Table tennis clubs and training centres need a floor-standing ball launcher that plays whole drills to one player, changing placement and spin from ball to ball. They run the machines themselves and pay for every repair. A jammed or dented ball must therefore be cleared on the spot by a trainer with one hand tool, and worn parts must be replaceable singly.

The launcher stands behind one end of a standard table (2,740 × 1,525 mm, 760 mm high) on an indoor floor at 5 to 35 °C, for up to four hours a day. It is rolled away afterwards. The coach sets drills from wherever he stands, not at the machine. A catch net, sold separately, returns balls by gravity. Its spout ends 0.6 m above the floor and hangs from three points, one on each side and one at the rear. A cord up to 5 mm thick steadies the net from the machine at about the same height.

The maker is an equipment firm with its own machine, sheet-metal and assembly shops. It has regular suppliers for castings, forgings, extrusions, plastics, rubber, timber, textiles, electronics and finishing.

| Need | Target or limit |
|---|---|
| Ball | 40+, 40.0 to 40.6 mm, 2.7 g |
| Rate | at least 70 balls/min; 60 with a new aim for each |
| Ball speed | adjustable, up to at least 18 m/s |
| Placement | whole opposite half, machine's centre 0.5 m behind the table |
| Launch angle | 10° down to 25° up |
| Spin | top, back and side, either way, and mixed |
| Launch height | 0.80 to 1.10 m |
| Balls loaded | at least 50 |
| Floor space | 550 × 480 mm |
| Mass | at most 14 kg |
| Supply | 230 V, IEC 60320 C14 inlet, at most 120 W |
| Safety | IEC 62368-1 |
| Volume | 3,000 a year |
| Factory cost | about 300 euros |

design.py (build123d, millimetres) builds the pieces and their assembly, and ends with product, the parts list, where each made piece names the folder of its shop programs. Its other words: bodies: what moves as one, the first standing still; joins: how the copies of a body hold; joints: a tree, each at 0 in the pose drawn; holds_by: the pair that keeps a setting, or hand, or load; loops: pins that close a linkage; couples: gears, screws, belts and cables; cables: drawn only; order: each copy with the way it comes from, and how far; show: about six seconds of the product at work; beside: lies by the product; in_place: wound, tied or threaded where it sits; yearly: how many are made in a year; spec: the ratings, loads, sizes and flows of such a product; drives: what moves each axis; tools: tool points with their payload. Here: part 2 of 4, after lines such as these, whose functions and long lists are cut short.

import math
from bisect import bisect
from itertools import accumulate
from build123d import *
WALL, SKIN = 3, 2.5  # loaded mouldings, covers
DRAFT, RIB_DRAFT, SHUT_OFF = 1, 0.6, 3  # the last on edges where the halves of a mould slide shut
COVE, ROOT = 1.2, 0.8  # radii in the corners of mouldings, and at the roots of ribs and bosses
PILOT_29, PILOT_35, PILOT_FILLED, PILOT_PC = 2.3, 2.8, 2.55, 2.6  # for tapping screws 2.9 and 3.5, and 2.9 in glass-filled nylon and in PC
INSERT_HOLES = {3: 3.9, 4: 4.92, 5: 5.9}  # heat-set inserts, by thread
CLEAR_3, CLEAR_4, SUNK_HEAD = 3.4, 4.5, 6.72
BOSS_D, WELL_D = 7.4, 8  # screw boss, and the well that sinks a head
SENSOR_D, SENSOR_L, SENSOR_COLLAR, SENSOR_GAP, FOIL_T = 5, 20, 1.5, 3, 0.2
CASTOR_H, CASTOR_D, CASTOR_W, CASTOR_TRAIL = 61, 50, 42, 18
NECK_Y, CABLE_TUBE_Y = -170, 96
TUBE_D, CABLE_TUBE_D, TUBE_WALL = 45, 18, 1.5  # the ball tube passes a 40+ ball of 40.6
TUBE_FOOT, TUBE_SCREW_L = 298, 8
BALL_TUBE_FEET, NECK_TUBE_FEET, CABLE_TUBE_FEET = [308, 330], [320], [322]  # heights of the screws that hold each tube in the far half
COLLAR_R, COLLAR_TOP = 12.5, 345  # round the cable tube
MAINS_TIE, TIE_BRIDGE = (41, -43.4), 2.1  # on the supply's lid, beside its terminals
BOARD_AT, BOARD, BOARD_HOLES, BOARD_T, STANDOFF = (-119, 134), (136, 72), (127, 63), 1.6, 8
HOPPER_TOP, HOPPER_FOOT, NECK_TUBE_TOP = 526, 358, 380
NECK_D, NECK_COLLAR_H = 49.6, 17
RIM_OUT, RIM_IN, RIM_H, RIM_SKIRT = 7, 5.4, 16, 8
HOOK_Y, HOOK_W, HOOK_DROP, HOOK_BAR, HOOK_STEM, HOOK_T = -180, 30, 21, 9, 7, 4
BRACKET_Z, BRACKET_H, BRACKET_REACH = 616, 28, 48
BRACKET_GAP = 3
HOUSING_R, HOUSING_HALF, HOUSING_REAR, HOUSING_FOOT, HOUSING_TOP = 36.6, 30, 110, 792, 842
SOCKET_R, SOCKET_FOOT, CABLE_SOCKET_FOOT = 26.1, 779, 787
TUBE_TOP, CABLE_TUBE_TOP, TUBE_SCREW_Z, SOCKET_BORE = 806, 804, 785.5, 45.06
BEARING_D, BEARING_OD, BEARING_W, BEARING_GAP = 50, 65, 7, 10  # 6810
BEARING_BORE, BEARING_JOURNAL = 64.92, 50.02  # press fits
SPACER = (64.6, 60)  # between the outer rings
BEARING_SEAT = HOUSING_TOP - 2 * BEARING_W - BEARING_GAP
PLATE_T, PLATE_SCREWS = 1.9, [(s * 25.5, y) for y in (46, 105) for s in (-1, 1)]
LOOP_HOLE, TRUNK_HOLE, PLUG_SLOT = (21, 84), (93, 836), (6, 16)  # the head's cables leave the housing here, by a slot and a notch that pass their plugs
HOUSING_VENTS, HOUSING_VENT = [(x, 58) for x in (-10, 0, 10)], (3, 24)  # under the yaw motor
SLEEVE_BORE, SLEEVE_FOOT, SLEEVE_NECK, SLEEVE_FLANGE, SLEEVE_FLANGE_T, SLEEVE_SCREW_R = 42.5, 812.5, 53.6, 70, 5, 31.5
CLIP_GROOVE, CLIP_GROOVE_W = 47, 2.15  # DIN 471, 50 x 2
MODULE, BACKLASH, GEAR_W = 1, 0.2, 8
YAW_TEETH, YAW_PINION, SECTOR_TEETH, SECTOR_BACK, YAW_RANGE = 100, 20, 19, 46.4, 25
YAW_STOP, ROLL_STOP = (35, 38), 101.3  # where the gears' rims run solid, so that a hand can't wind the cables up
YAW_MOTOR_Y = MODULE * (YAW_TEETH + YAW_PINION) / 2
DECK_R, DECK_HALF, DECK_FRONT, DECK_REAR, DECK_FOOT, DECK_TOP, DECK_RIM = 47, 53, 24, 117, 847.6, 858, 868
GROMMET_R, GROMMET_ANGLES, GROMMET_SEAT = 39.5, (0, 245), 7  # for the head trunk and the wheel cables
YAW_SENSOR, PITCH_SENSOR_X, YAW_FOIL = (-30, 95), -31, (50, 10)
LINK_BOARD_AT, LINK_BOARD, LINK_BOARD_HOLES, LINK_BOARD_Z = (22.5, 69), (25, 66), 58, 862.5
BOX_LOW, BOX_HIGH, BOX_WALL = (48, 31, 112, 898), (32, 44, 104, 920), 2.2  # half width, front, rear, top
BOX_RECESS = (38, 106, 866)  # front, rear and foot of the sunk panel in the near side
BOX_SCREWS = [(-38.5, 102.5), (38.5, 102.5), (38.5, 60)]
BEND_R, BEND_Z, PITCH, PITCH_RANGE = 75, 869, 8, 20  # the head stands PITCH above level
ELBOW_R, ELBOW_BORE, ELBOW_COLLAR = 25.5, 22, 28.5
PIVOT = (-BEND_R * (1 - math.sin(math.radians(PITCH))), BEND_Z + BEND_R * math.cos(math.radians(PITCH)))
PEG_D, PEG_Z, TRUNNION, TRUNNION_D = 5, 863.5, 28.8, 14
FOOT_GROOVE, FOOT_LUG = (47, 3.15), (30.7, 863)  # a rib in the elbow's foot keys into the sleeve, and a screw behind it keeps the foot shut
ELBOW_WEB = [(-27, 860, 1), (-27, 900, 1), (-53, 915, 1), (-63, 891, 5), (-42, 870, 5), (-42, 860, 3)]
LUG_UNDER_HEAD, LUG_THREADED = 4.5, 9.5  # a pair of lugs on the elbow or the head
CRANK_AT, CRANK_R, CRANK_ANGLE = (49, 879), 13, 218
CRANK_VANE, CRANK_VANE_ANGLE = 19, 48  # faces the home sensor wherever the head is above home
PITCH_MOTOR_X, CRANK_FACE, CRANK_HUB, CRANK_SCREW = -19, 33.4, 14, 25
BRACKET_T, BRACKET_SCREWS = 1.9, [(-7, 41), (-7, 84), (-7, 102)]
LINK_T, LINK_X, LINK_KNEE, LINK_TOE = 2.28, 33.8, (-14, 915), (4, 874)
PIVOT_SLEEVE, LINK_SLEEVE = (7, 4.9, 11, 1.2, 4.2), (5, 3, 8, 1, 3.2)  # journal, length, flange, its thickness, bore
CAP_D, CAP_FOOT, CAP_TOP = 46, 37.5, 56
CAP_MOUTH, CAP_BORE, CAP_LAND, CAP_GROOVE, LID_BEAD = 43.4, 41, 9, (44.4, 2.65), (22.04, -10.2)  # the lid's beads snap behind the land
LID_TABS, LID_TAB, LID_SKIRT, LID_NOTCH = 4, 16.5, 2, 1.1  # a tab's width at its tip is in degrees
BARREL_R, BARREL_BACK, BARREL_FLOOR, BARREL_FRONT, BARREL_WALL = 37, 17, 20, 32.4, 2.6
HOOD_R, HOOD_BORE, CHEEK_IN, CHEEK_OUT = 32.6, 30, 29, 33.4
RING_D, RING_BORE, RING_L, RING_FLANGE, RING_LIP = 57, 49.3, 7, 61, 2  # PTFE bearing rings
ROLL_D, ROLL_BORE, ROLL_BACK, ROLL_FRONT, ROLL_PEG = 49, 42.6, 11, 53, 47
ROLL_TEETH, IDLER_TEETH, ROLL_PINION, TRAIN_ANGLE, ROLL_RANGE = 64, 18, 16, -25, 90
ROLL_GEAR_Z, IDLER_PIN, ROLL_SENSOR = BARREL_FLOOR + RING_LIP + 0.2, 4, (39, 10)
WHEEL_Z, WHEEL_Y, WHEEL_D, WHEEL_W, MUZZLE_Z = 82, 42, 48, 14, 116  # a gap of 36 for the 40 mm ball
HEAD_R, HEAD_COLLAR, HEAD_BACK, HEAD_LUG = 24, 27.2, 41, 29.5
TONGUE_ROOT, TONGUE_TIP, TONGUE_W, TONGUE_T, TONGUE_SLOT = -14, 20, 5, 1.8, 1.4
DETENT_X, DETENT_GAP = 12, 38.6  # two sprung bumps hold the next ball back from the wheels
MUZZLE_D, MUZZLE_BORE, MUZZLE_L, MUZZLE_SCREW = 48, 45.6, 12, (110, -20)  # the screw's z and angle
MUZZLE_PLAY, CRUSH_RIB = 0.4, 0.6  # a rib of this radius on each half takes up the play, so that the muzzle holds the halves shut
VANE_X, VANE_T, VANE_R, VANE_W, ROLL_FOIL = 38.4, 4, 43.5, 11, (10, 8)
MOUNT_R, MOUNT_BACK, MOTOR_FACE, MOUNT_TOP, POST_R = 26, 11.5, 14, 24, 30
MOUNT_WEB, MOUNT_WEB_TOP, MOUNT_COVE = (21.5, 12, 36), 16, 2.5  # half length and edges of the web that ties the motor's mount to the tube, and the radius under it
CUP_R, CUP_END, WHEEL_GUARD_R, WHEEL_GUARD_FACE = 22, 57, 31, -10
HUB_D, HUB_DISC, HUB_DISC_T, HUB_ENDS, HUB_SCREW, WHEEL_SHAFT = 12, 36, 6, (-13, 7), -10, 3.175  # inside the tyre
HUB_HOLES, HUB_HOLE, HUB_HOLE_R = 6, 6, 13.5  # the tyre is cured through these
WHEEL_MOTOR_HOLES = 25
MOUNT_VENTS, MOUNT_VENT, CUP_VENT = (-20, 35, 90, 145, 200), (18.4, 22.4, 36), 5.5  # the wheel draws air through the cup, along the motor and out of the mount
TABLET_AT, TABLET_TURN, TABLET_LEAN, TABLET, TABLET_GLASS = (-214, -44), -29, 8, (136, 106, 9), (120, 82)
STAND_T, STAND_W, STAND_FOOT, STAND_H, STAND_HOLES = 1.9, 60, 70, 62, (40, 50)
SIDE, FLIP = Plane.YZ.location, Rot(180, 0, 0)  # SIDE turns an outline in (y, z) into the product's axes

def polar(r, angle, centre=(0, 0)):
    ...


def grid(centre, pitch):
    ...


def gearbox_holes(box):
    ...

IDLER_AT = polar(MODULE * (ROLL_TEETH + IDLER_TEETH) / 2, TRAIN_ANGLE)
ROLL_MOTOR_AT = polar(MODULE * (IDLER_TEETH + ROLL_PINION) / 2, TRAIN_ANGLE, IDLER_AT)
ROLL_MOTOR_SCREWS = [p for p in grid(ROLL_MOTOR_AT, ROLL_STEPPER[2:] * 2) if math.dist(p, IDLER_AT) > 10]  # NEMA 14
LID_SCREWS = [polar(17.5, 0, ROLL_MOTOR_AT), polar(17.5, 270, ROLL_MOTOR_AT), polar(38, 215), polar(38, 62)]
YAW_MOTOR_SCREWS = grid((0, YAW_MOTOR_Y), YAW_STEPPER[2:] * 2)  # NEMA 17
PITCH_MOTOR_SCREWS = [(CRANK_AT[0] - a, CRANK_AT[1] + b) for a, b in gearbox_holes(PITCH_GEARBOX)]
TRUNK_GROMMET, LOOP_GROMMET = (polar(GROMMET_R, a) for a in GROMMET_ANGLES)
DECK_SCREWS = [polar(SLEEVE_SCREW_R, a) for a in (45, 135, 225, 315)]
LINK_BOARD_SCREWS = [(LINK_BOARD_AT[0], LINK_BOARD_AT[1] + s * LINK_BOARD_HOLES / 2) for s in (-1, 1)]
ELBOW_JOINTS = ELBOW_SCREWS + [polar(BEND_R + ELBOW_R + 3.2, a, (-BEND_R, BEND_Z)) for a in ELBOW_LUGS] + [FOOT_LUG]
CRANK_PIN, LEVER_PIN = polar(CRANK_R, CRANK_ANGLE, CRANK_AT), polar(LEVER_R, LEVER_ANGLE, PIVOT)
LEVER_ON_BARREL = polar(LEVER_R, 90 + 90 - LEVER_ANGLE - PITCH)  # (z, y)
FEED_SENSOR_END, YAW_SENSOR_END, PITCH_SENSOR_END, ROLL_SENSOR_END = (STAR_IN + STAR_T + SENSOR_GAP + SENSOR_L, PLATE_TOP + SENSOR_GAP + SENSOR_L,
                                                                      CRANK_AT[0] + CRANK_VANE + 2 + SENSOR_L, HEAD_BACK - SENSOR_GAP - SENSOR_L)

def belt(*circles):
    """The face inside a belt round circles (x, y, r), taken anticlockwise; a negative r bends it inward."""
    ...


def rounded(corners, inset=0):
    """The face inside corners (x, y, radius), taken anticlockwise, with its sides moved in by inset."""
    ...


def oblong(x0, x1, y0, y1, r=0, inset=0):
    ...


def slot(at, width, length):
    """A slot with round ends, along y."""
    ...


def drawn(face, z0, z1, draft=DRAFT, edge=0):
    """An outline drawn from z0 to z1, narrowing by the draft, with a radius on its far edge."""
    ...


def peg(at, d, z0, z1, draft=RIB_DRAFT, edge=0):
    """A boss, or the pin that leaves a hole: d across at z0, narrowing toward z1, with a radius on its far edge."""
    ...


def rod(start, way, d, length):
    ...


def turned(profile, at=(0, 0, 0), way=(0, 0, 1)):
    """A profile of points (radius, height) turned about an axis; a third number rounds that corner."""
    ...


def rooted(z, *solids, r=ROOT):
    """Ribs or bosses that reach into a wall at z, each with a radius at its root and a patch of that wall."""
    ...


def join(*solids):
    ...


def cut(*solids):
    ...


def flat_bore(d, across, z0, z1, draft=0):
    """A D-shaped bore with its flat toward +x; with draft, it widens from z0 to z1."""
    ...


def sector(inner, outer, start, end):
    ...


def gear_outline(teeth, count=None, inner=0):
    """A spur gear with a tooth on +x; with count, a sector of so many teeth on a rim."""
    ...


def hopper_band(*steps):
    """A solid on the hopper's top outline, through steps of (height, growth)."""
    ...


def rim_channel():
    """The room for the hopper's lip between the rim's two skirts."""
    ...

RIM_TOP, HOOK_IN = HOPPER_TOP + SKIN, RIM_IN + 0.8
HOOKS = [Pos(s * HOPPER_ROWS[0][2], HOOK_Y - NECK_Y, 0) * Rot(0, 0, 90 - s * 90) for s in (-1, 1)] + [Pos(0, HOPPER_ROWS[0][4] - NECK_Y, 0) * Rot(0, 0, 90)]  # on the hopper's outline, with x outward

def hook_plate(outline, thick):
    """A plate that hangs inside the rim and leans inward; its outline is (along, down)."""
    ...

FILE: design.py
def make_hopper_rim():
    """A channel over the hopper's lip, with a hook on each side and at the rear for the catch net's spout; a web ties each stem to the inner skirt."""
    top, skirt, neck = RIM_TOP, HOPPER_TOP - RIM_SKIRT, HOOK_DROP - HOOK_BAR
    tee = [(HOOK_W / 2, HOOK_DROP), (HOOK_W / 2 - 0.3, neck), (HOOK_STEM / 2 + 2, neck), (HOOK_STEM / 2, neck - 2), (HOOK_STEM / 2 - 0.3, -2)]
    web = drawn(oblong(-HOOK_IN - 2, 1.2 - RIM_IN, 0.5 - HOOK_STEM / 2, HOOK_STEM / 2 - 0.5), skirt, HOPPER_TOP + 1.8)
    with BuildPart() as rim:
        join(hopper_band((top - RIM_H, RIM_OUT + 0.3), (top - 3, RIM_OUT), (top - 1, RIM_OUT - 1), (top, RIM_OUT - 3)))
        cut(rim_channel())
        cut(hopper_band((skirt - 1, -RIM_IN), (top + 1, 0.5 - RIM_IN)))
        for place in HOOKS:
            join(place * hook_plate(tee + [(-a, b) for a, b in tee[::-1]], HOOK_T), place * web)
    return rim.part


def clamp_ring(bore, height, reach, gap, drilled):
    """A slit ring whose two ears, toward -y, an M4 screw and nut draw together."""
    screw = -(reach + bore / 2 + 3) / 2
    with BuildPart() as ring:
        join(peg((0, 0), bore + 7.6, 0, height / 2), drawn(oblong(-gap / 2 - 4.2, gap / 2 + 4.2, -reach, -bore / 2 + 3, 2), 0, height / 2, RIB_DRAFT))
        cut(peg((0, 0), bore + height * math.tan(math.radians(RIB_DRAFT)), height / 2, 0), drawn(oblong(-gap / 2 - 0.15, gap / 2 + 0.15, -reach - 5, 0), height / 2, 0, RIB_DRAFT))
        mirror(about=Plane.XY)
        if drilled:
            cut(rod((-20, screw, 0), (1, 0, 0), CLEAR_4, 40))
    return ring.part


NECK_COLLAR, NET_BRACKET = (NECK_D, NECK_COLLAR_H, 38, 3), (TUBE_D - 0.08, BRACKET_H, BRACKET_REACH, BRACKET_GAP)


def make_neck_collar(drilled=True):
    return clamp_ring(*NECK_COLLAR, drilled)


def make_net_bracket(drilled=True):
    return clamp_ring(*NET_BRACKET, drilled)


def tube(d, top, holes):
    with BuildPart() as pipe:
        with BuildSketch():
            Circle(d / 2)
            Circle(d / 2 - TUBE_WALL, mode=Mode.SUBTRACT)
        extrude(amount=top - TUBE_FOOT)
        for z, angle in holes:
            cut(rod((0, 0, z - TUBE_FOOT), (*polar(1, angle), 0), 3, d))  # M3
    return pipe.part


SOCKET_SCREWS = [(TUBE_SCREW_Z, a) for a in (30, 150, 270)]  # height and angle; their heads draw the housing's socket onto the tube
NECK_TUBE_HOLES, CABLE_TUBE_HOLES = [(z, 0) for z in NECK_TUBE_FEET], [(z, 0) for z in CABLE_TUBE_FEET]
BALL_TUBE_HOLES = [(z, 0) for z in BALL_TUBE_FEET] + SOCKET_SCREWS


def make_ball_tube():
    return tube(TUBE_D, TUBE_TOP, BALL_TUBE_HOLES)


def make_cable_tube():
    return tube(CABLE_TUBE_D, CABLE_TUBE_TOP, CABLE_TUBE_HOLES)


def make_neck_tube():
    return tube(TUBE_D, NECK_TUBE_TOP, NECK_TUBE_HOLES)


# ---------------------------------------------------------------- yaw unit
def housing_outline(inset=0):
    return oblong(-HOUSING_HALF, HOUSING_HALF, 0, HOUSING_REAR, 5, inset)


def housing_slots(grow=0):
    """In the floor: the seat of the wheel cables' grommet, the slot beside it for their plugs, and the vents."""
    top, foot, (x, y) = HOUSING_FOOT + WALL + 1, HOUSING_FOOT + (WALL - 1 if grow else -1), LOOP_HOLE
    slots = [((x, y + (PLUG_SLOT[0] - PLUG_SLOT[1]) / 2), PLUG_SLOT)] + [(p, HOUSING_VENT) for p in HOUSING_VENTS]
    return [peg(LOOP_HOLE, GROMMET_SEAT + grow, top, foot, 0)] + [drawn(slot(p, width + grow, length + grow), top, foot, 0) for p, (width, length) in slots]


def trunk_notch():
    """Open to the top, so that the trunk is laid in with its grommet; the yaw plate closes it."""
    (y, z), r = TRUNK_HOLE, GROMMET_SEAT / 2
    return SIDE * drawn(belt((y, z, r), (y, HOUSING_TOP + 1, r + 0.4)), HOUSING_HALF - 6, HOUSING_HALF + 3, 0)


def make_yaw_housing(machined=True):
    floor, tail = HOUSING_FOOT + WALL, (0, CABLE_TUBE_Y)
    with BuildPart() as motor_room:
        join(drawn(oblong(WALL - HOUSING_HALF, HOUSING_HALF - WALL, 24.5, HOUSING_REAR - WALL, 2), HOUSING_TOP + 1, floor, RIB_DRAFT, COVE))
        cut(*rooted(floor, peg((0, 0), BEARING_OD + 5.4, floor - 1, HOUSING_TOP + 2), r=COVE), *[peg(p, 8.6, floor, HOUSING_TOP + 2) for p in PLATE_SCREWS])
    with BuildPart() as housing:
        join(drawn(housing_outline(), HOUSING_TOP, HOUSING_FOOT, RIB_DRAFT, 1.5), turned([(0, HOUSING_FOOT), (HOUSING_R - 0.55, HOUSING_FOOT, 1.5), (HOUSING_R, HOUSING_TOP), (0, HOUSING_TOP)]))
        cut(motor_room.part, peg((0, 0), BEARING_OD - 0.4, HOUSING_TOP + 1, floor, RIB_DRAFT, COVE), peg((0, 0), BEARING_OD + 1.4, HOUSING_TOP + 0.2, HOUSING_TOP - 1, 45))
        with PolarLocations(0, 8, 22.5):  # the lower bearing stands on these ribs
            add(drawn(oblong(30.4, 33.5, -1.3, 1.3), floor - 1, BEARING_SEAT, RIB_DRAFT))
        join(turned([(0, SOCKET_FOOT), (SOCKET_R - 0.16, SOCKET_FOOT), (SOCKET_R - 0.02, HOUSING_FOOT, COVE), (SOCKET_R + 2, HOUSING_FOOT), (SOCKET_R + 2, floor), (SOCKET_R - 0.5, floor, COVE), (SOCKET_R - 0.66, TUBE_TOP + WALL), (0, TUBE_TOP + WALL)]))
        join(peg(tail, 2 * COLLAR_R, floor - 1, CABLE_SOCKET_FOOT), peg(tail, 2 * COLLAR_R - 1, floor - 1, CABLE_TUBE_TOP + 2))
        cut(peg((0, 0), TUBE_D - 0.1, SOCKET_FOOT - 1, TUBE_TOP), peg((0, 0), SLEEVE_BORE, TUBE_TOP - 1, TUBE_TOP + 5))
        cut(peg(tail, CABLE_TUBE_D + 0.6, CABLE_SOCKET_FOOT - 1, CABLE_TUBE_TOP), peg(tail, CABLE_TUBE_D - 2 * TUBE_WALL, CABLE_TUBE_TOP - 1, CABLE_TUBE_TOP + 5))
        cut(*[peg(p, PILOT_FILLED, HOUSING_TOP + 1, HOUSING_TOP - 13) for p in PLATE_SCREWS], *[peg(p, 4.7, HOUSING_FOOT - 1, HOUSING_TOP - 15) for p in PLATE_SCREWS], *housing_slots(), trunk_notch())
        if machined:
            cut(peg((0, 0), BEARING_BORE, BEARING_SEAT, HOUSING_TOP + 1, 0), peg((0, 0), SOCKET_BORE, SOCKET_FOOT - 1, TUBE_TOP, 0))
            cut(*[rod((0, 0, z), (*polar(1, a), 0), CLEAR_3 - 0.3, 30) for z, a in SOCKET_SCREWS])
    return housing.part


def yaw_plate_holes():
    return [((0, 0), 60.6), ((0, YAW_MOTOR_Y), 22.2)] + [(p, CLEAR_3) for p in PLATE_SCREWS + YAW_MOTOR_SCREWS]


def yaw_plate_outline():
    with BuildSketch() as outline:
        add(housing_outline())
        Circle(HOUSING_R)
    return outline.face()


def make_yaw_plate():
    with BuildPart() as plate:
        extrude(yaw_plate_outline(), PLATE_T, dir=(0, 0, 1))
        cut(*[peg(p, d, -1, 3, 0) for p, d in yaw_plate_holes()])
    return plate.part


def sleeve_profile():
    """The yaw sleeve's outside, from its foot to its top."""
    seat, under, groove = BEARING_JOURNAL / 2, DECK_TOP - WALL - SLEEVE_FLANGE_T, BEARING_SEAT - CLIP_GROOVE_W
    return [(seat - 0.6, SLEEVE_FOOT), (seat, SLEEVE_FOOT + 0.6), (seat, groove), (CLIP_GROOVE / 2, groove), (CLIP_GROOVE / 2, BEARING_SEAT), (seat, BEARING_SEAT), (seat, HOUSING_TOP), (SLEEVE_NECK / 2, HOUSING_TOP),
            (SLEEVE_NECK / 2, under), (SLEEVE_FLANGE / 2, under), (SLEEVE_FLANGE / 2, DECK_TOP - WALL), (seat, DECK_TOP - WALL), (seat, BEND_Z - 0.8), (seat - 0.6, BEND_Z - 0.2)]


def make_yaw_sleeve():
    r = SLEEVE_BORE / 2
    with BuildPart() as sleeve:
        join(turned([(r + 1, SLEEVE_FOOT), *sleeve_profile(), (r, BEND_Z - 0.2), (r, SLEEVE_FOOT + 1)]))
        cut(make_ring(FOOT_GROOVE[0], SLEEVE_NECK, PEG_Z - FOOT_GROOVE[1] / 2, PEG_Z + FOOT_GROOVE[1] / 2))
        cut(*[peg(p, 3, DECK_FOOT, DECK_TOP, 0) for p in DECK_SCREWS], rod((-30, 0, PEG_Z), (1, 0, 0), PEG_D, 60))
    return sleeve.part


def make_bearing_spacer():
    with BuildPart() as spacer:
        with BuildSketch():
            Circle(SPACER[0] / 2)
            Circle(SPACER[1] / 2, mode=Mode.SUBTRACT)
        extrude(amount=BEARING_GAP)
    return spacer.part


def pinion(teeth, bore):
    with BuildPart() as gear:
        extrude(gear_outline(teeth), GEAR_W, dir=(0, 0, 1))
        cut(bore)
        if teeth > 16:  # cored to an even wall
            cut(turned([(4.4, WALL), (MODULE * teeth / 2 - 3.2, WALL), (MODULE * teeth / 2 - 3.1, GEAR_W + 1), (4.3, GEAR_W + 1)]))
    return gear.part


def make_yaw_pinion():
    return pinion(YAW_PINION, flat_bore(4.92, 4.42, -1, 10))


def make_roll_pinion():
    return pinion(ROLL_PINION, flat_bore(4.92, 4.42, -1, 10))


def make_roll_idler():
    return pinion(IDLER_TEETH, peg((0, 0), IDLER_PIN + 0.2, -1, 10, 0))


def deck_skin(z0, z1, inset=0, edge=0):
    return drawn(oblong(-DECK_HALF, DECK_HALF, DECK_FRONT, DECK_REAR, 6, inset), z0, z1, DRAFT, edge).fuse(peg((0, 0), 2 * (DECK_R - inset), z0, z1, DRAFT, edge))


def make_deck():
    """The turntable, with the yaw sector under it."""
    under, x, y = DECK_TOP - WALL, PITCH_SENSOR_X, PITCH_SENSOR_END - SENSOR_COLLAR
    plug_ways = [belt(*[(*polar(GROMMET_R, a - turn), PLUG_SLOT[0] / 2) for turn in (0, math.degrees(PLUG_SLOT[1] / GROMMET_R))]) for a in GROMMET_ANGLES]  # beside each grommet's seat
    with BuildPart() as rim:
        join(turned([(DECK_R - SKIN - 0.2, DECK_TOP, COVE), (DECK_R - 5, DECK_TOP), (DECK_R - 5, DECK_TOP - 1), (DECK_R - 1, DECK_TOP - 1), (DECK_R, DECK_TOP), (DECK_R - 0.2, DECK_RIM, 1), (DECK_R - SKIN, DECK_RIM)]))
        cut(drawn(oblong(-60, 60, 19, 60), DECK_RIM + 1, DECK_TOP - 2, 5))
    with BuildPart() as deck:
        add(deck_skin(DECK_TOP, DECK_FOOT))
        cut(deck_skin(DECK_FOOT - 1, under, SKIN, COVE))
        add(rim.part)
        add(drawn(gear_outline(YAW_TEETH, SECTOR_TEETH, SECTOR_BACK + 1), under + 0.5, DECK_FOOT, 0).rotate(Axis.Z, 90))
        join(*rooted(under, drawn(sector(SECTOR_BACK, SECTOR_BACK + 1.4, 90 - YAW_STOP[0], 90 + YAW_STOP[0]), under + 0.5, DECK_FOOT, 0)))
        join(*rooted(under, *[drawn(belt(*[(*polar(MODULE * (YAW_TEETH / 2 - 1), 90 + s * a), 2.2) for a in YAW_STOP]), under + 0.5, DECK_FOOT - 0.1, RIB_DRAFT) for s in (-1, 1)]))
        join(*rooted(under, *[peg(p, BOSS_D - 0.6, under + 1, DECK_FOOT + 1) for p in BRACKET_SCREWS]))
        join(*rooted(DECK_TOP, peg(YAW_SENSOR, SENSOR_D + 4.4, DECK_TOP - 1, YAW_SENSOR_END - SENSOR_COLLAR), *[peg(p, BOSS_D - 0.6, DECK_TOP - 1, LINK_BOARD_Z) for p in LINK_BOARD_SCREWS]))
        join(*rooted(DECK_TOP, drawn(oblong(x - 5, x + 5, y - 4, y + 0.2), DECK_TOP - 1, CRANK_AT[1], RIB_DRAFT)))
        cut(rod((x, y - 5, CRANK_AT[1]), (0, 1, 0), SENSOR_D + 0.1, 10), peg(YAW_SENSOR, SENSOR_D + 0.1, under - 1, DECK_RIM, 0), peg((0, 0), BEARING_D + 0.55, under - 1, DECK_TOP + 1))
        cut(*[peg(p, CLEAR_3, under - 1, DECK_TOP + 1, 0) for p in DECK_SCREWS + BOX_SCREWS], *[peg(p, GROMMET_SEAT, under - 1, DECK_TOP + 1, 0) for p in (TRUNK_GROMMET, LOOP_GROMMET)])
        cut(*[drawn(way, under - 1, DECK_TOP + 1, 0) for way in plug_ways])
        cut(*[peg(p, GROMMET_SEAT + 1.6, *ends, DRAFT) for p in (TRUNK_GROMMET, LOOP_GROMMET) for ends in ((DECK_TOP + 2, DECK_TOP), (under - 2, under))])  # flat seats for the grommets' lips
        cut(*[peg(p, SUNK_HEAD + 0.2, DECK_TOP + 0.1, DECK_TOP - 2, 45) for p in DECK_SCREWS])
        cut(*[peg(p, PILOT_FILLED + 0.1, DECK_FOOT, DECK_TOP + 1) for p in BRACKET_SCREWS], *[peg(p, PILOT_FILLED, LINK_BOARD_Z + 1, under - 1) for p in LINK_BOARD_SCREWS])
    return deck.part


def box_skin(inset=0):
    foot = DECK_TOP - bool(inset)
    low, high = (drawn(oblong(-half, half, front, rear, 4, inset), foot, top - inset, DRAFT, 3 - inset) for half, front, rear, top in (BOX_LOW, BOX_HIGH))
    both = low.fuse(high)
    return both.fillet(COVE, both.faces().filter_by_position(Axis.Z, BOX_LOW[3] - inset - 0.01, BOX_LOW[3] - inset + 0.01)[0].inner_wires().edges())


def box_notches():
    """The link's slot, the way out for the trunk and the barrel's leads, and room for the elbow's rear lug."""
    return [drawn(oblong(-43.4, -22.6, 10, BOX_HIGH[1] - 0.6), DECK_TOP - 1, BOX_LOW[3] + 1, SHUT_OFF), drawn(oblong(22, 43, 10, 36), DECK_TOP - 1, DECK_TOP + 20, SHUT_OFF),
            drawn(oblong(-11.5, 9, 10, 36), DECK_TOP - 1, FOOT_LUG[1] + 5.5, SHUT_OFF)]


def make_pitch_cover():
    half, front, rear, top = BOX_LOW
    with BuildPart() as cover:
        join(box_skin(), drawn(oblong(-DECK_HALF + 1, DECK_HALF - 1, front - 2.5, DECK_REAR - 1, 5), DECK_TOP, DECK_TOP + WALL, 3, 1))
        fillet(cover.faces().filter_by_position(Axis.Z, DECK_TOP + WALL - 0.01, DECK_TOP + WALL + 0.01)[0].inner_wires().edges(), COVE)
        cut(box_skin(BOX_WALL), *box_notches(), drawn(oblong(-60, 1.2 - half, *BOX_RECESS[:2]), top + 0.5, BOX_RECESS[2]))
        join(*[peg(p, 6.2, top - 1, DECK_TOP) for p in BOX_SCREWS])
        cut(*[peg(p, PILOT_29, DECK_TOP - 1, DECK_TOP + 20) for p in BOX_SCREWS])
    return cover.part


def board(size, holes):
    with BuildPart() as pcb:
        with BuildSketch():
            Rectangle(*size)
            with Locations(*holes):
                Circle(1.6, mode=Mode.SUBTRACT)
        extrude(amount=BOARD_T)
    return pcb.part


def make_controller_board():
    return board(BOARD, grid((0, 0), BOARD_HOLES))


def make_head_board():
    return board(LINK_BOARD, [(0, s * LINK_BOARD_HOLES / 2) for s in (-1, 1)])


# ---------------------------------------------------------------- elbow and pitch drive
def elbow_tube(r):
    """The bend at one radius, in the cabinet's axes."""
    ring = Face(Wire.make_circle(r, Plane((0, BEND_Z, 0), x_dir=(0, 0, -1), z_dir=(0, 1, 0))))
    return Solid.revolve(ring, 95, Axis((-BEND_R, BEND_Z, 0), (0, 0, 1)))


def elbow_mouth():
    """The elbow ends in a wedge, so that the barrel can nod over it."""
    nose = polar(8, 180 - PITCH, PIVOT)
    back = [polar(60, 180 - PITCH + s * 106, nose) for s in (-1, 1)]
    return drawn(Face(Wire.make_polygon([nose, back[0], polar(80, 180 - PITCH, back[0]), polar(80, 180 - PITCH, back[1]), back[1]])), 32, -1, RIB_DRAFT)


def elbow_bore():
    r, half = BEARING_D / 2, FOOT_GROOVE[1] / 2 - 0.04
    rib = [(r, PEG_Z - half), (FOOT_GROOVE[0] / 2 + 0.1, PEG_Z - half + 0.06), (FOOT_GROOVE[0] / 2 + 0.1, PEG_Z + half - 0.06), (r, PEG_Z + half)]
    socket = [(0, DECK_TOP - 1), (r, DECK_TOP - 1), *rib, (r, BEND_Z), (ELBOW_BORE - 0.5, BEND_Z + 0.2), (0, BEND_Z + 0.2)]
    return [elbow_tube(ELBOW_BORE), turned(socket, way=(0, 1, 0))]


def elbow_pilots():
    return [peg(p, PILOT_29, -1, LUG_THREADED) for p in ELBOW_JOINTS]


def elbow_half(lug, holes):
    with BuildPart() as half:
        join(elbow_tube(ELBOW_R))
        cut(elbow_mouth())
        join(turned([(0, DECK_TOP), (ELBOW_COLLAR, DECK_TOP + 0.8), (ELBOW_COLLAR, BEND_Z + 2), (ELBOW_R - 1.5, BEND_Z + 6), (0, BEND_Z + 6)], way=(0, 1, 0)))
        join(peg(PIVOT, TRUNNION_D + 0.4, 10, TRUNNION), drawn(rounded(ELBOW_WEB), 0, WALL), *[peg(p, BOSS_D, 0, lug) for p in ELBOW_JOINTS[:-1]])
        join(drawn(belt((*FOOT_LUG, BOSS_D / 2), (ELBOW_R - 2, FOOT_LUG[1], BOSS_D / 2)), 0, lug, RIB_DRAFT))
        for room in elbow_bore():
            cut(room)
        join(peg((0, PEG_Z), PEG_D - 0.05, BEARING_D / 2 + 1, SLEEVE_BORE / 2 + 0.7))
        cut(peg(PIVOT, INSERT_HOLES[4], TRUNNION + 1, TRUNNION - 5.2), *holes, drawn(oblong(-120, 60, 800, 1000), 0, -40, 0))
    return half.part


def make_far_elbow():
    return elbow_half(LUG_UNDER_HEAD, [peg(p, CLEAR_3, LUG_UNDER_HEAD + 1, -1) for p in ELBOW_JOINTS] + [peg(FOOT_LUG, 6.4, 20, LUG_UNDER_HEAD)])


def make_near_elbow():
    with BuildPart() as half:
        add(elbow_half(LUG_THREADED, elbow_pilots()))
        mirror(about=Plane.XY, mode=Mode.REPLACE)
    return half.part


BRACKET_SPAN, BRACKET_FOOT, BRACKET_TOP = (35, 108), 1, CRANK_AT[1] + 14


def make_pitch_bracket():
    back = PITCH_MOTOR_X - BRACKET_T
    with BuildPart() as bracket:
        with BuildSketch(Plane.XZ.offset(-BRACKET_SPAN[1])):
            add(oblong(back, 60, DECK_TOP, 950, 2 * BRACKET_T))
            add(oblong(PITCH_MOTOR_X, 70, DECK_TOP + BRACKET_T, 960, BRACKET_T), mode=Mode.SUBTRACT)
            add(oblong(-30, BRACKET_FOOT, 850, BRACKET_TOP), mode=Mode.INTERSECT)
        extrude(amount=BRACKET_SPAN[1] - BRACKET_SPAN[0])
        cut(*[rod((-30, *p), (1, 0, 0), CLEAR_3, 15) for p in PITCH_MOTOR_SCREWS], rod((-30, *CRANK_AT), (1, 0, 0), 11, 15), *[peg(p, CLEAR_3, 850, 865, 0) for p in BRACKET_SCREWS])
    return bracket.part


def make_pitch_crank(drilled=True):
    """z runs outward from the middle plane; the pin lies on +x, the vane trips the home sensor."""
    back = CRANK_FACE - 3.4
    with BuildPart() as crank:
        join(drawn(belt((0, 0, CRANK_HUB / 2 + 0.3), (CRANK_R, 0, 4.8)), back, CRANK_FACE), drawn(sector(4, CRANK_VANE, CRANK_ANGLE, CRANK_ANGLE + CRANK_VANE_ANGLE), back, CRANK_FACE))
        join(peg((0, 0), CRANK_HUB + 0.15, back, 22, DRAFT), peg((CRANK_R, 0), 7, back, CRANK_FACE - 6, DRAFT))
        cut(flat_bore(6.02, 5.52, CRANK_FACE + 0.1, 21, 0.55))
        if drilled:
            cut(peg((CRANK_R, 0), 3, 20, 35, 0), rod((0, 0, CRANK_SCREW), (-1, 0, 0), 3, 10))  # M3
    return crank.part


def link_outline():
    return belt((*CRANK_PIN, 6), (*LEVER_PIN, 5.5), (*polar(60, 208, LINK_KNEE), -60), (*LINK_TOE, 3))


def make_pitch_link():
    with BuildPart() as link:
        extrude(link_outline(), LINK_T, dir=(0, 0, 1))
        cut(*[peg(p, LINK_SLEEVE[0] + 0.1, -1, 3, 0) for p in (CRANK_PIN, LEVER_PIN)])
    return link.part


def flanged_profile(d, length, flange, thick, bore):
    return [(bore / 2, 0), (d / 2 - 0.3, 0), (d / 2, 0.3), (d / 2, length), (flange / 2, length), (flange / 2, length + thick), (bore / 2, length + thick)]


def make_pivot_sleeve():
    with BuildPart() as sleeve:
        join(turned(flanged_profile(*PIVOT_SLEEVE)))
    return sleeve.part


def make_link_sleeve():
    with BuildPart() as sleeve:
        join(turned(flanged_profile(*LINK_SLEEVE)))
    return sleeve.part


PIVOT_FACE = TRUNNION + PIVOT_SLEEVE[1] + PIVOT_SLEEVE[3]


def make_pivot_cap():
    r = CAP_D / 2
    with BuildPart() as cap:
        join(turned([(CLEAR_4 / 2, PIVOT_FACE), (5.5, PIVOT_FACE), (5.5, CAP_FOOT), (r - 1, CAP_FOOT), (r, CAP_FOOT + 1), (r, CAP_TOP), (CAP_BORE / 2, CAP_TOP), (CAP_BORE / 2, CAP_FOOT + 3), (CLEAR_4 / 2, CAP_FOOT + 3)]))
        cut(peg((0, 0), CAP_MOUTH, CAP_TOP, CAP_TOP - CAP_LAND - 1, 0), peg((0, 0), CAP_GROOVE[0], CAP_TOP - CAP_LAND, CAP_TOP - CAP_LAND - CAP_GROOVE[1], 0))
    return cap.part


def lid_windows():
    """What lies between the lid's tabs, and on +x the notch for a fingernail, which is fitted downward."""
    pitch, r = 360 / LID_TABS, CAP_MOUTH / 2
    half = (pitch - LID_TAB) / 2
    wedge = Face(Wire.make_polygon([polar(r - 8, -half), polar(r + 8, -half), polar(r + 8, half), polar(r - 8, half)]))
    windows = [drawn(wedge, -CAP_LAND - CAP_GROOVE[1] - 1, -LID_SKIRT, SHUT_OFF).rotate(Axis.Z, k * pitch) for k in range(LID_TABS)]
    return windows + [drawn(oblong(r - 3, r + 2, -4, 4), -LID_SKIRT - 1, LID_NOTCH, SHUT_OFF)]


def make_pivot_lid():
    """Four sprung tabs: about 20 N to press it in and 40 N to draw it out."""
    r, foot = CAP_MOUTH / 2 - 0.1, -CAP_LAND - CAP_GROOVE[1]
    with BuildPart() as lid:
        join(turned([(0, 3.2), (9, 2.8, 4), (11, 1.6), (15, 1.6), (16, 2.6), (r - 0.15, 2.6, 1.5), (r, -CAP_LAND), (LID_BEAD[0] - 0.01, -CAP_LAND - 0.55), LID_BEAD, (r - 0.1, foot),
                     (r - 1.15, foot), (r - 1.35, 0.6), (16, 0.6), (15, -0.4), (10, -0.4), (8, 0.8), (0, 1.1)]))
        cut(*lid_windows())
    return lid.part


# ---------------------------------------------------------------- barrel and roll drive
def barrel_outline(inset=0):
    return belt((0, 0, BARREL_R - inset), *[(ROLL_MOTOR_AT[0] + a, ROLL_MOTOR_AT[1] + b, 6 - inset) for a, b in ((-15, -15), (15, -15), (15, 15))])


def make_barrel(drilled=True):
    along = Plane((-40, 0, 0), x_dir=(0, 0, 1), z_dir=(-1, 0, 0)).location  # outlines in (z, y), drawn across
    cheeks = {1: belt((0, 0, 10), (25, -11, 1), (25, 11, 1)), -1: belt((0, 0, 10), (25, -11, 1), (25, LEVER_ON_BARREL[1] + 5.4, 1), (*LEVER_ON_BARREL, 5.5))}
    with BuildPart() as barrel:
        join(peg((0, 0), 2 * HOOD_R, BARREL_BACK + 1, -8))
        cut(along * drawn(Face(Wire.make_polygon([(-5, 34), (-20, 34), (-20, -34), (7, -34)])), 0, -80, 0))
        cut(peg((0, 0), 2 * HOOD_BORE + 0.5, -9, BARREL_BACK))
        for side, outline in cheeks.items():
            join(drawn(oblong(*sorted((side * CHEEK_IN, side * CHEEK_OUT)), -30, 30), BARREL_FLOOR, -32, 0.5) & (along * drawn(outline, 0, -80, 0)))
        join(drawn(barrel_outline(), BARREL_FLOOR, BARREL_BACK, DRAFT, 2), drawn(barrel_outline(), BARREL_FLOOR, BARREL_FRONT, RIB_DRAFT))
        cut(drawn(barrel_outline(BARREL_WALL), BARREL_FRONT + 1, BARREL_FLOOR, RIB_DRAFT))
        join(*[peg(p, 6.8, BARREL_FLOOR, z) for p in LID_SCREWS for z in (BARREL_FRONT, BARREL_BACK + 1)])
        join(peg(IDLER_AT, 9, BARREL_FLOOR - 1, ROLL_GEAR_Z - 0.1), peg(polar(*ROLL_SENSOR), SENSOR_D + 5.4, BARREL_FLOOR - 1, BARREL_FLOOR + 6))
        cut(peg((0, 0), RING_D - 0.04, BARREL_FLOOR + 1, BARREL_BACK - 1), peg(ROLL_MOTOR_AT, 22.2, 16, 21), peg(IDLER_AT, IDLER_PIN - 0.04, 16, 25, 0), peg(polar(*ROLL_SENSOR), SENSOR_D + 0.1, 16, 30, 0))
        cut(*[peg(p, CLEAR_3, 16, 21, 0) for p in ROLL_MOTOR_SCREWS], *[peg(p, PILOT_FILLED, BARREL_FRONT + 1, BARREL_FLOOR + 0.5) for p in LID_SCREWS])
        cut(peg(polar(*ROLL_SENSOR), SENSOR_D + 2.4, 16, ROLL_SENSOR_END + SENSOR_COLLAR))
        if drilled:
            cut(rod((-40, 0, 0), (1, 0, 0), PIVOT_SLEEVE[0] + 0.1, 80), rod((-40, *LEVER_ON_BARREL[::-1]), (1, 0, 0), INSERT_HOLES[3], 15))
    return barrel.part

def make_barrel_lid():
    face = BARREL_FRONT + BARREL_WALL
    with BuildPart() as lid:
        join(drawn(barrel_outline(BARREL_WALL + 0.2), BARREL_FRONT + 0.5, BARREL_FRONT - 1.8))  # centres the lid
        cut(drawn(barrel_outline(BARREL_WALL + 1.8), BARREL_FRONT - 2, BARREL_FRONT + 1), *[peg(p, 9, BARREL_FRONT - 2, BARREL_FRONT + 1) for p in LID_SCREWS])
        join(drawn(barrel_outline(0.1), BARREL_FRONT, face, DRAFT, 1.5), *[peg(p, 6.8, BARREL_FRONT, face) for p in LID_SCREWS], peg((0, 0), RING_D + 5.4, face - 1, BARREL_FRONT + RING_L))
        join(peg(IDLER_AT, 7, face - 1, ROLL_GEAR_Z + GEAR_W + 0.2))
        cut(peg((0, 0), RING_D + 0.02, BARREL_FRONT - 1, BARREL_FRONT + RING_L + 1, 0.5), peg(IDLER_AT, IDLER_PIN + 0.2, 30, BARREL_BACK + 16.2), peg(polar(*ROLL_SENSOR), SENSOR_D + 0.6, 31, 36, 0))
        cut(*[peg(p, CLEAR_3, 31, 36, 0) for p in LID_SCREWS])
    return lid.part


def make_roll_ring():
    with BuildPart() as ring:
        join(turned(flanged_profile(RING_D, RING_L, RING_FLANGE, RING_LIP, RING_BORE)))
    return ring.part


def make_roll_sleeve(drilled=True):
    """The head's journal, with its ring gear."""
    r, middle = ROLL_BORE / 2, ROLL_GEAR_Z + WALL
    with BuildPart() as sleeve:
        add(drawn(gear_outline(ROLL_TEETH), ROLL_GEAR_Z, ROLL_GEAR_Z + GEAR_W, 0).rotate(Axis.Z, TRAIN_ANGLE))
        join(peg((0, 0), MODULE * (ROLL_TEETH + 2) + 0.3, ROLL_GEAR_Z, ROLL_GEAR_Z + GEAR_W).cut(drawn(sector(10, 40, TRAIN_ANGLE - ROLL_STOP, TRAIN_ANGLE + ROLL_STOP), 0, ROLL_FRONT, 0)))
        cut(peg((0, 0), 57, ROLL_GEAR_Z + GEAR_W + 1, middle))
        join(peg((0, 0), ROLL_D, ROLL_GEAR_Z + 1, ROLL_BACK, 0.5), peg((0, 0), ROLL_D, middle - 1, ROLL_FRONT, 0.5))
        cut(turned([(0, ROLL_BACK - 1), (r + 2.2, ROLL_BACK - 1), (r + 0.1, ROLL_BACK + 4), (r, ROLL_GEAR_Z), (r + 0.3, ROLL_FRONT + 1), (0, ROLL_FRONT + 1)]))
        if drilled:
            cut(rod((-30, 0, ROLL_PEG), (1, 0, 0), PEG_D, 60))
    return sleeve.part


# ---------------------------------------------------------------- head: x runs back from the wheels, y to this half's wheel, z to its motor
HEAD_SEAT = ROLL_D / 2 - (HEAD_BACK - ROLL_GEAR_Z - WALL + 1) * math.tan(math.radians(0.5))


def wheel_rooms(cove=0):
    return [peg((0, s * WHEEL_Y), 2 * MOUNT_R + 1.5, -1, top, SHUT_OFF, edge) for s, top, edge in ((1, MOUNT_BACK, cove), (-1, 30, 0))]


def head_bore():
    back, step = WHEEL_Z - HEAD_BACK + 2, WHEEL_Z - ROLL_FRONT - 0.3
    return turned([(0, back), (HEAD_SEAT, back), (HEAD_SEAT, step), (ROLL_BORE / 2, step - 0.2), (ROLL_BORE / 2, WHEEL_Z - MUZZLE_Z - 3), (0, WHEEL_Z - MUZZLE_Z - 3)], way=(1, 0, 0))


def mount_posts(z0, z1, grow=0, draft=RIB_DRAFT):
    return [drawn(belt((s * POST_R, WHEEL_Y, 3.6 + grow), (s * 20, WHEEL_Y, 3.2 + grow)), z0, z1, draft) for s in (-1, 1)]


def mount_vent():
    """One of the slots round the motor's face, on +x; it widens toward the motor."""
    inner, outer, span = MOUNT_VENT
    ends = ((MOUNT_BACK - 1, 0.1), (MOTOR_FACE + 1, 0))
    return Solid.make_loft([sector(inner + less, outer - less, 3 * less - span / 2, span / 2 - 3 * less).outer_wire().moved(Pos(0, 0, z)) for z, less in ends], ruled=True)


def tongue_room():
    """The slot round the detent's tongue, and the recess that thins it."""
    w, bore = TONGUE_W / 2, ROLL_BORE / 2
    window = drawn(oblong(TONGUE_ROOT, TONGUE_TIP + TONGUE_SLOT, -w - TONGUE_SLOT - 0.2, w + TONGUE_SLOT + 0.2), HEAD_R + 1, bore - 1, 3)
    return window.cut(drawn(oblong(TONGUE_ROOT - 2, TONGUE_TIP, -w - 0.1, w + 0.1), bore - 2, bore + TONGUE_T, 2))


def detent_bump():
    foot = oblong(DETENT_X - 5, DETENT_X + 7, 0.3 - TONGUE_W / 2, TONGUE_W / 2 - 0.3).moved(Pos(0, 0, ROLL_BORE / 2 + 0.2))
    crest = oblong(DETENT_X - 0.8, DETENT_X + 0.8, -1.8, 1.8).moved(Pos(0, 0, DETENT_GAP / 2))
    return Solid.make_loft([foot.outer_wire(), crest.outer_wire()], ruled=True)


def make_head_half():
    back, step, spigot, nose = WHEEL_Z - HEAD_BACK, WHEEL_Z - ROLL_FRONT - 0.3, WHEEL_Z - MUZZLE_Z + MUZZLE_L, WHEEL_Z - MUZZLE_Z + 1.7
    wheel, screw, bore, seat = (0, WHEEL_Y), WHEEL_Z - ROLL_PEG, ROLL_BORE / 2, (MUZZLE_BORE - MUZZLE_PLAY) / 2
    with BuildPart() as half:
        join(turned([(0, back + 0.8), (HEAD_COLLAR, back), (HEAD_COLLAR, step - 1.5), (HEAD_R, step - 5), (HEAD_R, spigot + 0.1), (seat, spigot), (seat, nose + 0.5), (0, nose - 3)], way=(1, 0, 0)))
        join(turned([(0, nose + 1.5), (0.25, nose + 1.5), (CRUSH_RIB, nose + 4), (CRUSH_RIB, spigot + 0.5), (0, spigot + 0.5)], (0, 0, MUZZLE_BORE / 2 + 0.02 - CRUSH_RIB), (1, 0, 0)))
        join(drawn(oblong(-MOUNT_WEB[0], *MOUNT_WEB), 0, MOUNT_WEB_TOP, RIB_DRAFT, 1))  # carries the wheel's squeeze on the ball into the tube
        cut(*wheel_rooms(MOUNT_COVE))
        join(peg(wheel, 2 * MOUNT_R, MOUNT_BACK, MOUNT_TOP), *mount_posts(MOUNT_BACK, MOUNT_TOP))
        cut(peg(wheel, 2 * MOUNT_R - 5.4, MOUNT_TOP + 1, MOTOR_FACE, RIB_DRAFT, ROOT).cut(rod((-40, 0, 0), (1, 0, 0), 2 * HEAD_R - 0.2, 80)))
        join(*[drawn(belt((screw, s * HEAD_LUG, 3.6), (screw, s * 25, 3.8)), 0, lug, RIB_DRAFT) for s, lug in ((1, LUG_UNDER_HEAD), (-1, LUG_THREADED))])
        join(drawn(oblong(VANE_X - VANE_T / 2, VANE_X + VANE_T / 2, -VANE_R, -HEAD_R + 2), 0, VANE_W, RIB_DRAFT))  # above, it trips the home sensor; below, the cables are tied to it
        join(drawn(oblong(VANE_X - VANE_T / 2 - 1.4, VANE_X, -VANE_R, -VANE_R + 2.4), 0, VANE_W, RIB_DRAFT))
        cut(head_bore())
        join(peg((screw, 0), PEG_D - 0.05, HEAD_SEAT + 1, bore + 0.9))
        cut(tongue_room())
        join(detent_bump())
        cut(*[Pos(*wheel, 0) * Rot(0, 0, a) * mount_vent() for a in MOUNT_VENTS])
        cut(drawn(slot((WHEEL_Z - MUZZLE_SCREW[0], polar(bore + 0.6, MUZZLE_SCREW[1])[1]), 3.2, 4), HEAD_R, bore - 4, RIB_DRAFT))  # takes the tip of the muzzle's screw
        cut(peg(wheel, 13.2, 10, 15, 0), *[peg((s * WHEEL_MOTOR_HOLES / 2, WHEEL_Y), CLEAR_3, 10, 15, 0) for s in (-1, 1)], *[peg((s * POST_R, WHEEL_Y), CLEAR_3, 25, 10) for s in (-1, 1)])
        cut(peg((screw, HEAD_LUG), CLEAR_3, LUG_UNDER_HEAD + 1, -1), peg((screw, -HEAD_LUG), PILOT_29 + 0.1, LUG_THREADED + 1, -1), drawn(oblong(-60, 60, -80, 80), 0, -40, 0))
    return half.part


def muzzle_profile():
    r = MUZZLE_D / 2
    return [(MUZZLE_BORE / 2, 0), (r, 0), (r, MUZZLE_L - 0.5), (r - 0.5, MUZZLE_L), (ROLL_BORE / 2, MUZZLE_L), (ROLL_BORE / 2, MUZZLE_L - 1.5), (MUZZLE_BORE / 2, MUZZLE_L - 1.5)]


def make_muzzle():
    with BuildPart() as muzzle:
        join(turned(muzzle_profile()))
        cut(rod((0, 0, MUZZLE_SCREW[0] - MUZZLE_Z + MUZZLE_L), (*polar(1, MUZZLE_SCREW[1]), 0), 3, MUZZLE_D))  # M3
    return muzzle.part


def cup_skin(inset=0):
    return turned([(0, MOUNT_TOP - bool(inset)), (CUP_R + 0.4 - inset, MOUNT_TOP - bool(inset)), (CUP_R - 0.6 - inset, CUP_END - inset, 4 - inset), (0, CUP_END - inset)])


CUP_LEAD_R, CUP_LEAD_ANGLE = 14, -40
CUP_LEAD = polar(CUP_LEAD_R, CUP_LEAD_ANGLE)


def lead_slot():
    """Open and widening to the cup's rim, so that the plugged lead is laid in."""
    return drawn(belt((*CUP_LEAD, 3.2), (*polar(MOUNT_R + 2, CUP_LEAD_ANGLE), 3.2)), MOUNT_TOP - 1, CUP_END + 1, SHUT_OFF)


def make_motor_cup():
    with BuildPart() as cup:
        join(cup_skin(), peg((0, 0), 2 * MOUNT_R - 0.3, MOUNT_TOP, MOUNT_TOP + SKIN, 3), drawn(belt((-POST_R, 0, 3.5), (POST_R, 0, 3.5)), MOUNT_TOP, MOUNT_TOP + SKIN, 3), peg((0, 0), 14, CUP_END - 1, CUP_END + 1, 20))
        cut(cup_skin(2), peg((0, 0), 10.6, CUP_END - 3, CUP_END - 1, 10), *[peg((s * POST_R, 0), CLEAR_3 - 0.2, 20, 30, 0) for s in (-1, 1)], lead_slot())
        with PolarLocations(0, 5, CUP_LEAD_ANGLE + 60, 300):
            cut(peg((13, 0), CUP_VENT, 50, 60, 0))
    return cup.part


def guard_opening():
    return drawn(oblong(-40, 40, -40, 1.1), WHEEL_GUARD_FACE - 1, MOUNT_BACK + 2, SHUT_OFF)


def make_wheel_guard():
    face = WHEEL_GUARD_FACE
    with BuildPart() as guard:
        join(turned([(WHEEL_GUARD_R + 0.2, MOUNT_BACK), (WHEEL_GUARD_R - 0.1, face, 2), (25.6, face), (25.5, face + 2), (WHEEL_GUARD_R - 2.5, face + 2), (WHEEL_GUARD_R - 2.2, MOUNT_BACK)]))
        cut(guard_opening())
        join(*[peg((s * POST_R, 0), 6.8, MOUNT_BACK, face) for s in (-1, 1)])
        cut(*[peg((s * POST_R, 0), PILOT_PC, MOUNT_BACK + 1, face + 2) for s in (-1, 1)])
    return guard.part


def hub_profile():
    r, t = HUB_D / 2, HUB_DISC_T / 2
    return [(0, HUB_ENDS[0]), (r - 0.5, HUB_ENDS[0]), (r, HUB_ENDS[0] + 0.5), (r, -t), (HUB_DISC / 2, -t), (HUB_DISC / 2, t), (r, t), (r, HUB_ENDS[1]), (0, HUB_ENDS[1])]


def hub_holes():
    return [polar(HUB_HOLE_R, 360 * k / HUB_HOLES) for k in range(HUB_HOLES)]


def make_wheel_hub():
    with BuildPart() as hub:
        join(turned(hub_profile()))
        cut(peg((0, 0), WHEEL_SHAFT + 0.02, -20, 20, 0), rod((0, 0, HUB_SCREW), (1, 0, 0), 3, 10), *[peg(p, HUB_HOLE, -20, 20, 0) for p in hub_holes()])
    return hub.part


def make_tyre():
    """Bonded to the primed hub, and keyed through its holes."""
    r, w, t = WHEEL_D / 2, WHEEL_W / 2, HUB_DISC_T / 2
    side = [(r, w, 1.5), (18, w, 1), (16.5, w - 1.8, 1), (10.5, w - 1.8, 1), (9, w - 0.4), (HUB_D / 2, w - 0.4), (HUB_D / 2, t), (HUB_DISC / 2, t)]
    with BuildPart() as tyre:
        join(turned(side + [(p[0], -p[1], *p[2:]) for p in side[::-1]]), *[peg(p, HUB_HOLE, -t, t, 0) for p in hub_holes()])
    return tyre.part


def make_tablet_stand():
    """A foot along +y, and a back that leans over it."""
    up = lambda along, out=0: polar(out, -TABLET_LEAN, polar(along, 90 - TABLET_LEAN))
    with BuildPart() as stand:
        with BuildSketch(Plane.YZ) as section:
            Polygon((0, 0), (STAND_FOOT, 0), (STAND_FOOT, STAND_T), up(STAND_T * math.tan(math.radians(45 + TABLET_LEAN / 2)), STAND_T), up(STAND_H, STAND_T), up(STAND_H), align=None)
            corners = section.vertices().sort_by_distance((0, 0, 0))
            fillet(corners[0], 2 * STAND_T)
            fillet(section.vertices().sort_by_distance(corners[1])[0], STAND_T)
        extrude(amount=STAND_W / 2, both=True)
        cut(*[rod((s * STAND_HOLES[0] / 2, *up(STAND_HOLES[1], -1)), (0, *polar(1, -TABLET_LEAN)), CLEAR_3, 5) for s in (-1, 1)])
    return stand.part


# ---------------------------------------------------------------- bought parts
BUTTON_HEADS, TAPPING_HEADS = {3: (5.7, 1.65, 2), 4: (7.6, 2.2, 2.5), 6: (10.5, 3.3, 4)}, {2.9: (5.5, 2.4), 3.5: (6.6, 2.9)}


def hexagon(across, z0, z1):
    return drawn(Face(Wire.make_polygon([polar(across / math.sqrt(3), 60 * k) for k in range(6)])), z0, z1, 0)


def make_button_screw(d, length):
    head, high, key = BUTTON_HEADS[d]
    with BuildPart() as screw:
        join(turned([(0, -length), (0.4 * d, -length), (d / 2, 0.1 * d - length), (d / 2, 0), (head / 2, 0), (head / 2, 0.25 * high), (0.38 * head, 0.72 * high), (0.24 * head, high), (0, high)]))
        cut(hexagon(key, 0.35 * high, high))
    return screw.part


def make_cap_screw():
    """M4 x 65."""
    with BuildPart() as screw:
        join(turned([(0, -65), (1.55, -65), (2, -64.5), (2, 0), (3.5, 0), (3.5, 3.6), (3.15, 4), (0, 4)]))
        cut(hexagon(3, 1.8, 4))
    return screw.part


def make_tapping_screw(d, length):
    head, high = TAPPING_HEADS[d]
    with BuildPart() as screw:
        join(turned([(0, -length), (0.1 * d, -length), (d / 2, 0.8 * d - length), (d / 2, 0), (head / 2, 0), (head / 2, 0.55 * high), (0.33 * head, high), (0, high)]))
        with PolarLocations(0, 2, 0, 180):
            add(drawn(oblong(-0.25 * head, 0.25 * head, -0.35, 0.35), 0.4 * high, high, 0), mode=Mode.SUBTRACT)
    return screw.part


def make_countersunk_screw():
    with BuildPart() as screw:
        join(turned([(0, -8), (1.2, -8), (1.5, -7.7), (1.5, 1.5 - SUNK_HEAD / 2), (SUNK_HEAD / 2, 0), (0, 0)]))
        cut(hexagon(2, -1.1, 0))
    return screw.part


def make_set_screw():
    with BuildPart() as screw:
        join(turned([(0, -4), (1.15, -4), (1.5, -3.65), (1.5, 0), (0, 0)]))
        cut(hexagon(1.5, -1.5, 0))
    return screw.part


def make_thumb_screw():
    with BuildPart() as screw:
        join(turned([(0, -10), (2, -10), (2.5, -9.5), (2.5, 0), (9.5, 0), (10, 0.5), (10, 3.5), (9.5, 4), (0, 4)]))
        with PolarLocations(10, 36):
            Box(0.6, 0.6, 10, rotation=(0, 0, 45), mode=Mode.SUBTRACT)
    return screw.part


def make_ring(bore, outer, z0, z1):
    """An insert, standoff or bearing ring."""
    with BuildPart() as ring:
        join(turned([(bore / 2, z0), (outer / 2, z0), (outer / 2, z1), (bore / 2, z1)]))
    return ring.part


def make_pin(d, length):
    with BuildPart() as pin:
        join(turned([(0, 0), (d / 2, 0), (d / 2, length - 0.4), (d / 2 - 0.4, length), (0, length)]))
    return pin.part


def make_sensor():
    with BuildPart() as sensor:
        join(make_pin(SENSOR_D, SENSOR_L), peg((0, 0), SENSOR_D + 2, 0, SENSOR_COLLAR, 0))
    return sensor.part


def make_foil(length, width):
    with BuildPart() as foil:
        Box(length, width, FOIL_T, align=(Align.CENTER, Align.CENTER, Align.MIN))
    return foil.part


def make_nut():
    with BuildPart() as nut:
        join(hexagon(7, 0, 3.2))
        cut(peg((0, 0), 4, -1, 4, 0))
    return nut.part


def make_cable_tie(bundle):
    with BuildPart() as tie:
        join(make_ring(bundle, bundle + 2, 0, 2.5), drawn(oblong(bundle / 2 + 0.5, bundle / 2 + 4.5, -2.2, 2.2), 0, 2.5, 0))
    return tie.part


def make_tie_mount():
    with BuildPart() as mount:
        join(drawn(oblong(-5, 5, -5, 5, 1), 0, 1, 0), drawn(oblong(-3.5, 3.5, -2, 2), 1, TIE_BRIDGE + 1, 0))
        cut(drawn(oblong(-1.5, 1.5, -3, 3), 1, TIE_BRIDGE, 0))
    return mount.part


def make_mains_tie():
    """Round the mount's bridge and three wires."""
    with BuildPart() as tie:
        join(drawn(oblong(-4, 4, -1, 4, 2), -1.25, 1.25, 0), drawn(oblong(-2.2, 2.2, 3.5, 7.5), -1.25, 1.25, 0))
        cut(drawn(oblong(-3, 3, 0, 3, 1), -1.25, 1.25, 0))
    return tie.part


def make_head_tie():
    """Round the vane and a cable on each of its edges."""
    length = VANE_W + 4.8
    with BuildPart() as tie:
        join(drawn(slot((0, 0), VANE_T + 2, length + 2), 0, 2.5, 0), drawn(oblong(-2.2, 2.2, length / 2 + 0.5, length / 2 + 4.5), 0, 2.5, 0))
        cut(drawn(slot((0, 0), VANE_T, length), 0, 2.5, 0))
    return tie.part


def make_grommet():
    waist = GROMMET_SEAT / 2
    with BuildPart() as grommet:
        join(turned([(2.5, -1.5), (waist - 0.3, -1.5), (waist + 0.6, 0), (waist, 0), (waist, WALL), (waist + 0.7, WALL), (waist + 0.7, WALL + 1.5), (2.5, WALL + 1.5)]))
    return grommet.part


def make_toothed_washer():
    with BuildPart() as washer:
        with BuildSketch():
            Circle(4)
            Circle(2.15, mode=Mode.SUBTRACT)
            with PolarLocations(4, 11):
                Rectangle(2, 0.4, mode=Mode.SUBTRACT)
        extrude(amount=0.5)
    return washer.part


def make_clinch_nut():
    with BuildPart() as nut:
        join(turned([(2, -0.9), (2.7, -0.9), (2.7, 0), (3.95, 0), (3.95, 2), (2, 2)]))
    return nut.part


def make_e_clip():
    with BuildPart() as clip:
        with BuildSketch():
            Circle(5.5)
            Circle(2.5, mode=Mode.SUBTRACT)
            Rectangle(6, 4.1, align=(Align.MIN, Align.CENTER), mode=Mode.SUBTRACT)
        extrude(amount=0.7)
    return clip.part


def make_circlip():
    with BuildPart() as clip:
        with BuildSketch():
            with Locations((0, 1)):
                Circle(CLIP_GROOVE / 2 + 4.1)
            with Locations((-5.6, -26.6), (5.6, -26.6)):
                Circle(3.3)
                Circle(1.25, mode=Mode.SUBTRACT)
            Circle(CLIP_GROOVE / 2, mode=Mode.SUBTRACT)
            Rectangle(6.3, 40, align=(Align.CENTER, Align.MAX), mode=Mode.SUBTRACT)
        extrude(amount=2)
    return clip.part


def make_ring_terminal():
    with BuildPart() as terminal:
        join(drawn(belt((0, 0, 4), (6, 0, 1.4)), 0, 0.75, 0), rod((6.5, 0, 1.65), (1, 0, 0), 4.3, 10.5))
        cut(peg((0, 0), 4.3, -1, 2, 0))
    return terminal.part


def make_castor_mount():
    with BuildPart() as mount:
        join(turned([(0, -25.5), (4, -25.5), (4, 9), (3, 10), (0, 10)]), hexagon(13, -3, 0))
    return mount.part


CASTOR_AXLE, CASTOR_GAP = (CASTOR_TRAIL, 0, CASTOR_D / 2 - CASTOR_H), 13


def make_castor_hood(brake):
    x, _, z = CASTOR_AXLE
    with BuildPart() as hood:
        with BuildSketch(Plane.XZ):
            with Locations((x, z)):
                Circle(CASTOR_D / 2 + 3)
                Rectangle(150, 150, rotation=35, align=(Align.CENTER, Align.MAX), mode=Mode.SUBTRACT)
        extrude(amount=CASTOR_W / 2 - 0.5, both=True)
        fillet(hood.edges().filter_by(GeomType.CIRCLE), 1.5)
        join(peg((0, 0), CASTOR_GAP + 3, -3.2, -28, 0), rod((x, -CASTOR_GAP / 2, z), (0, 1, 0), 30, CASTOR_GAP))
        if brake:
            join(drawn(oblong(x + 13, x + 26, -12, 12), z + 19, z + 22.5, 0))
        cut(*[rod((x, s * CASTOR_GAP / 2, z), (0, s, 0), CASTOR_D + 2, 20) for s in (-1, 1)], rod((x, -20, z), (0, 1, 0), 6.2, 40), peg((0, 0), 8.2, 0, -25.7, 0))
    return hood.part


def make_castor_wheels():
    r, near, far = CASTOR_D / 2, CASTOR_GAP / 2 + 0.3, CASTOR_W / 2
    side = [(3, near), (r, near, 2.5), (r, far, 2.5), (18, far), (18, far - 1.5), (6, far - 1.5), (6, far), (0, far)]
    with BuildPart() as wheels:
        join(turned([(p[0], -p[1], *p[2:]) for p in side[::-1]] + side, CASTOR_AXLE, (0, 1, 0)))
    return wheels.part


def gearbox(box, shaft):
    """A worm gearbox with its face on z = 0 and its motor toward -x."""
    length, width, high, end, _, thread, bush = box
    with BuildPart() as case:
        join(drawn(oblong(end - length, end, -width / 2, width / 2, 3), 0, -high, 0), peg((0, 0), bush, 0, 1, 0))
        cut(peg((0, 0), shaft + 0.1, 2, 2 - high, 0), *[peg(p, thread, 0, -6, 0) for p in gearbox_holes(box)])
    return case.part
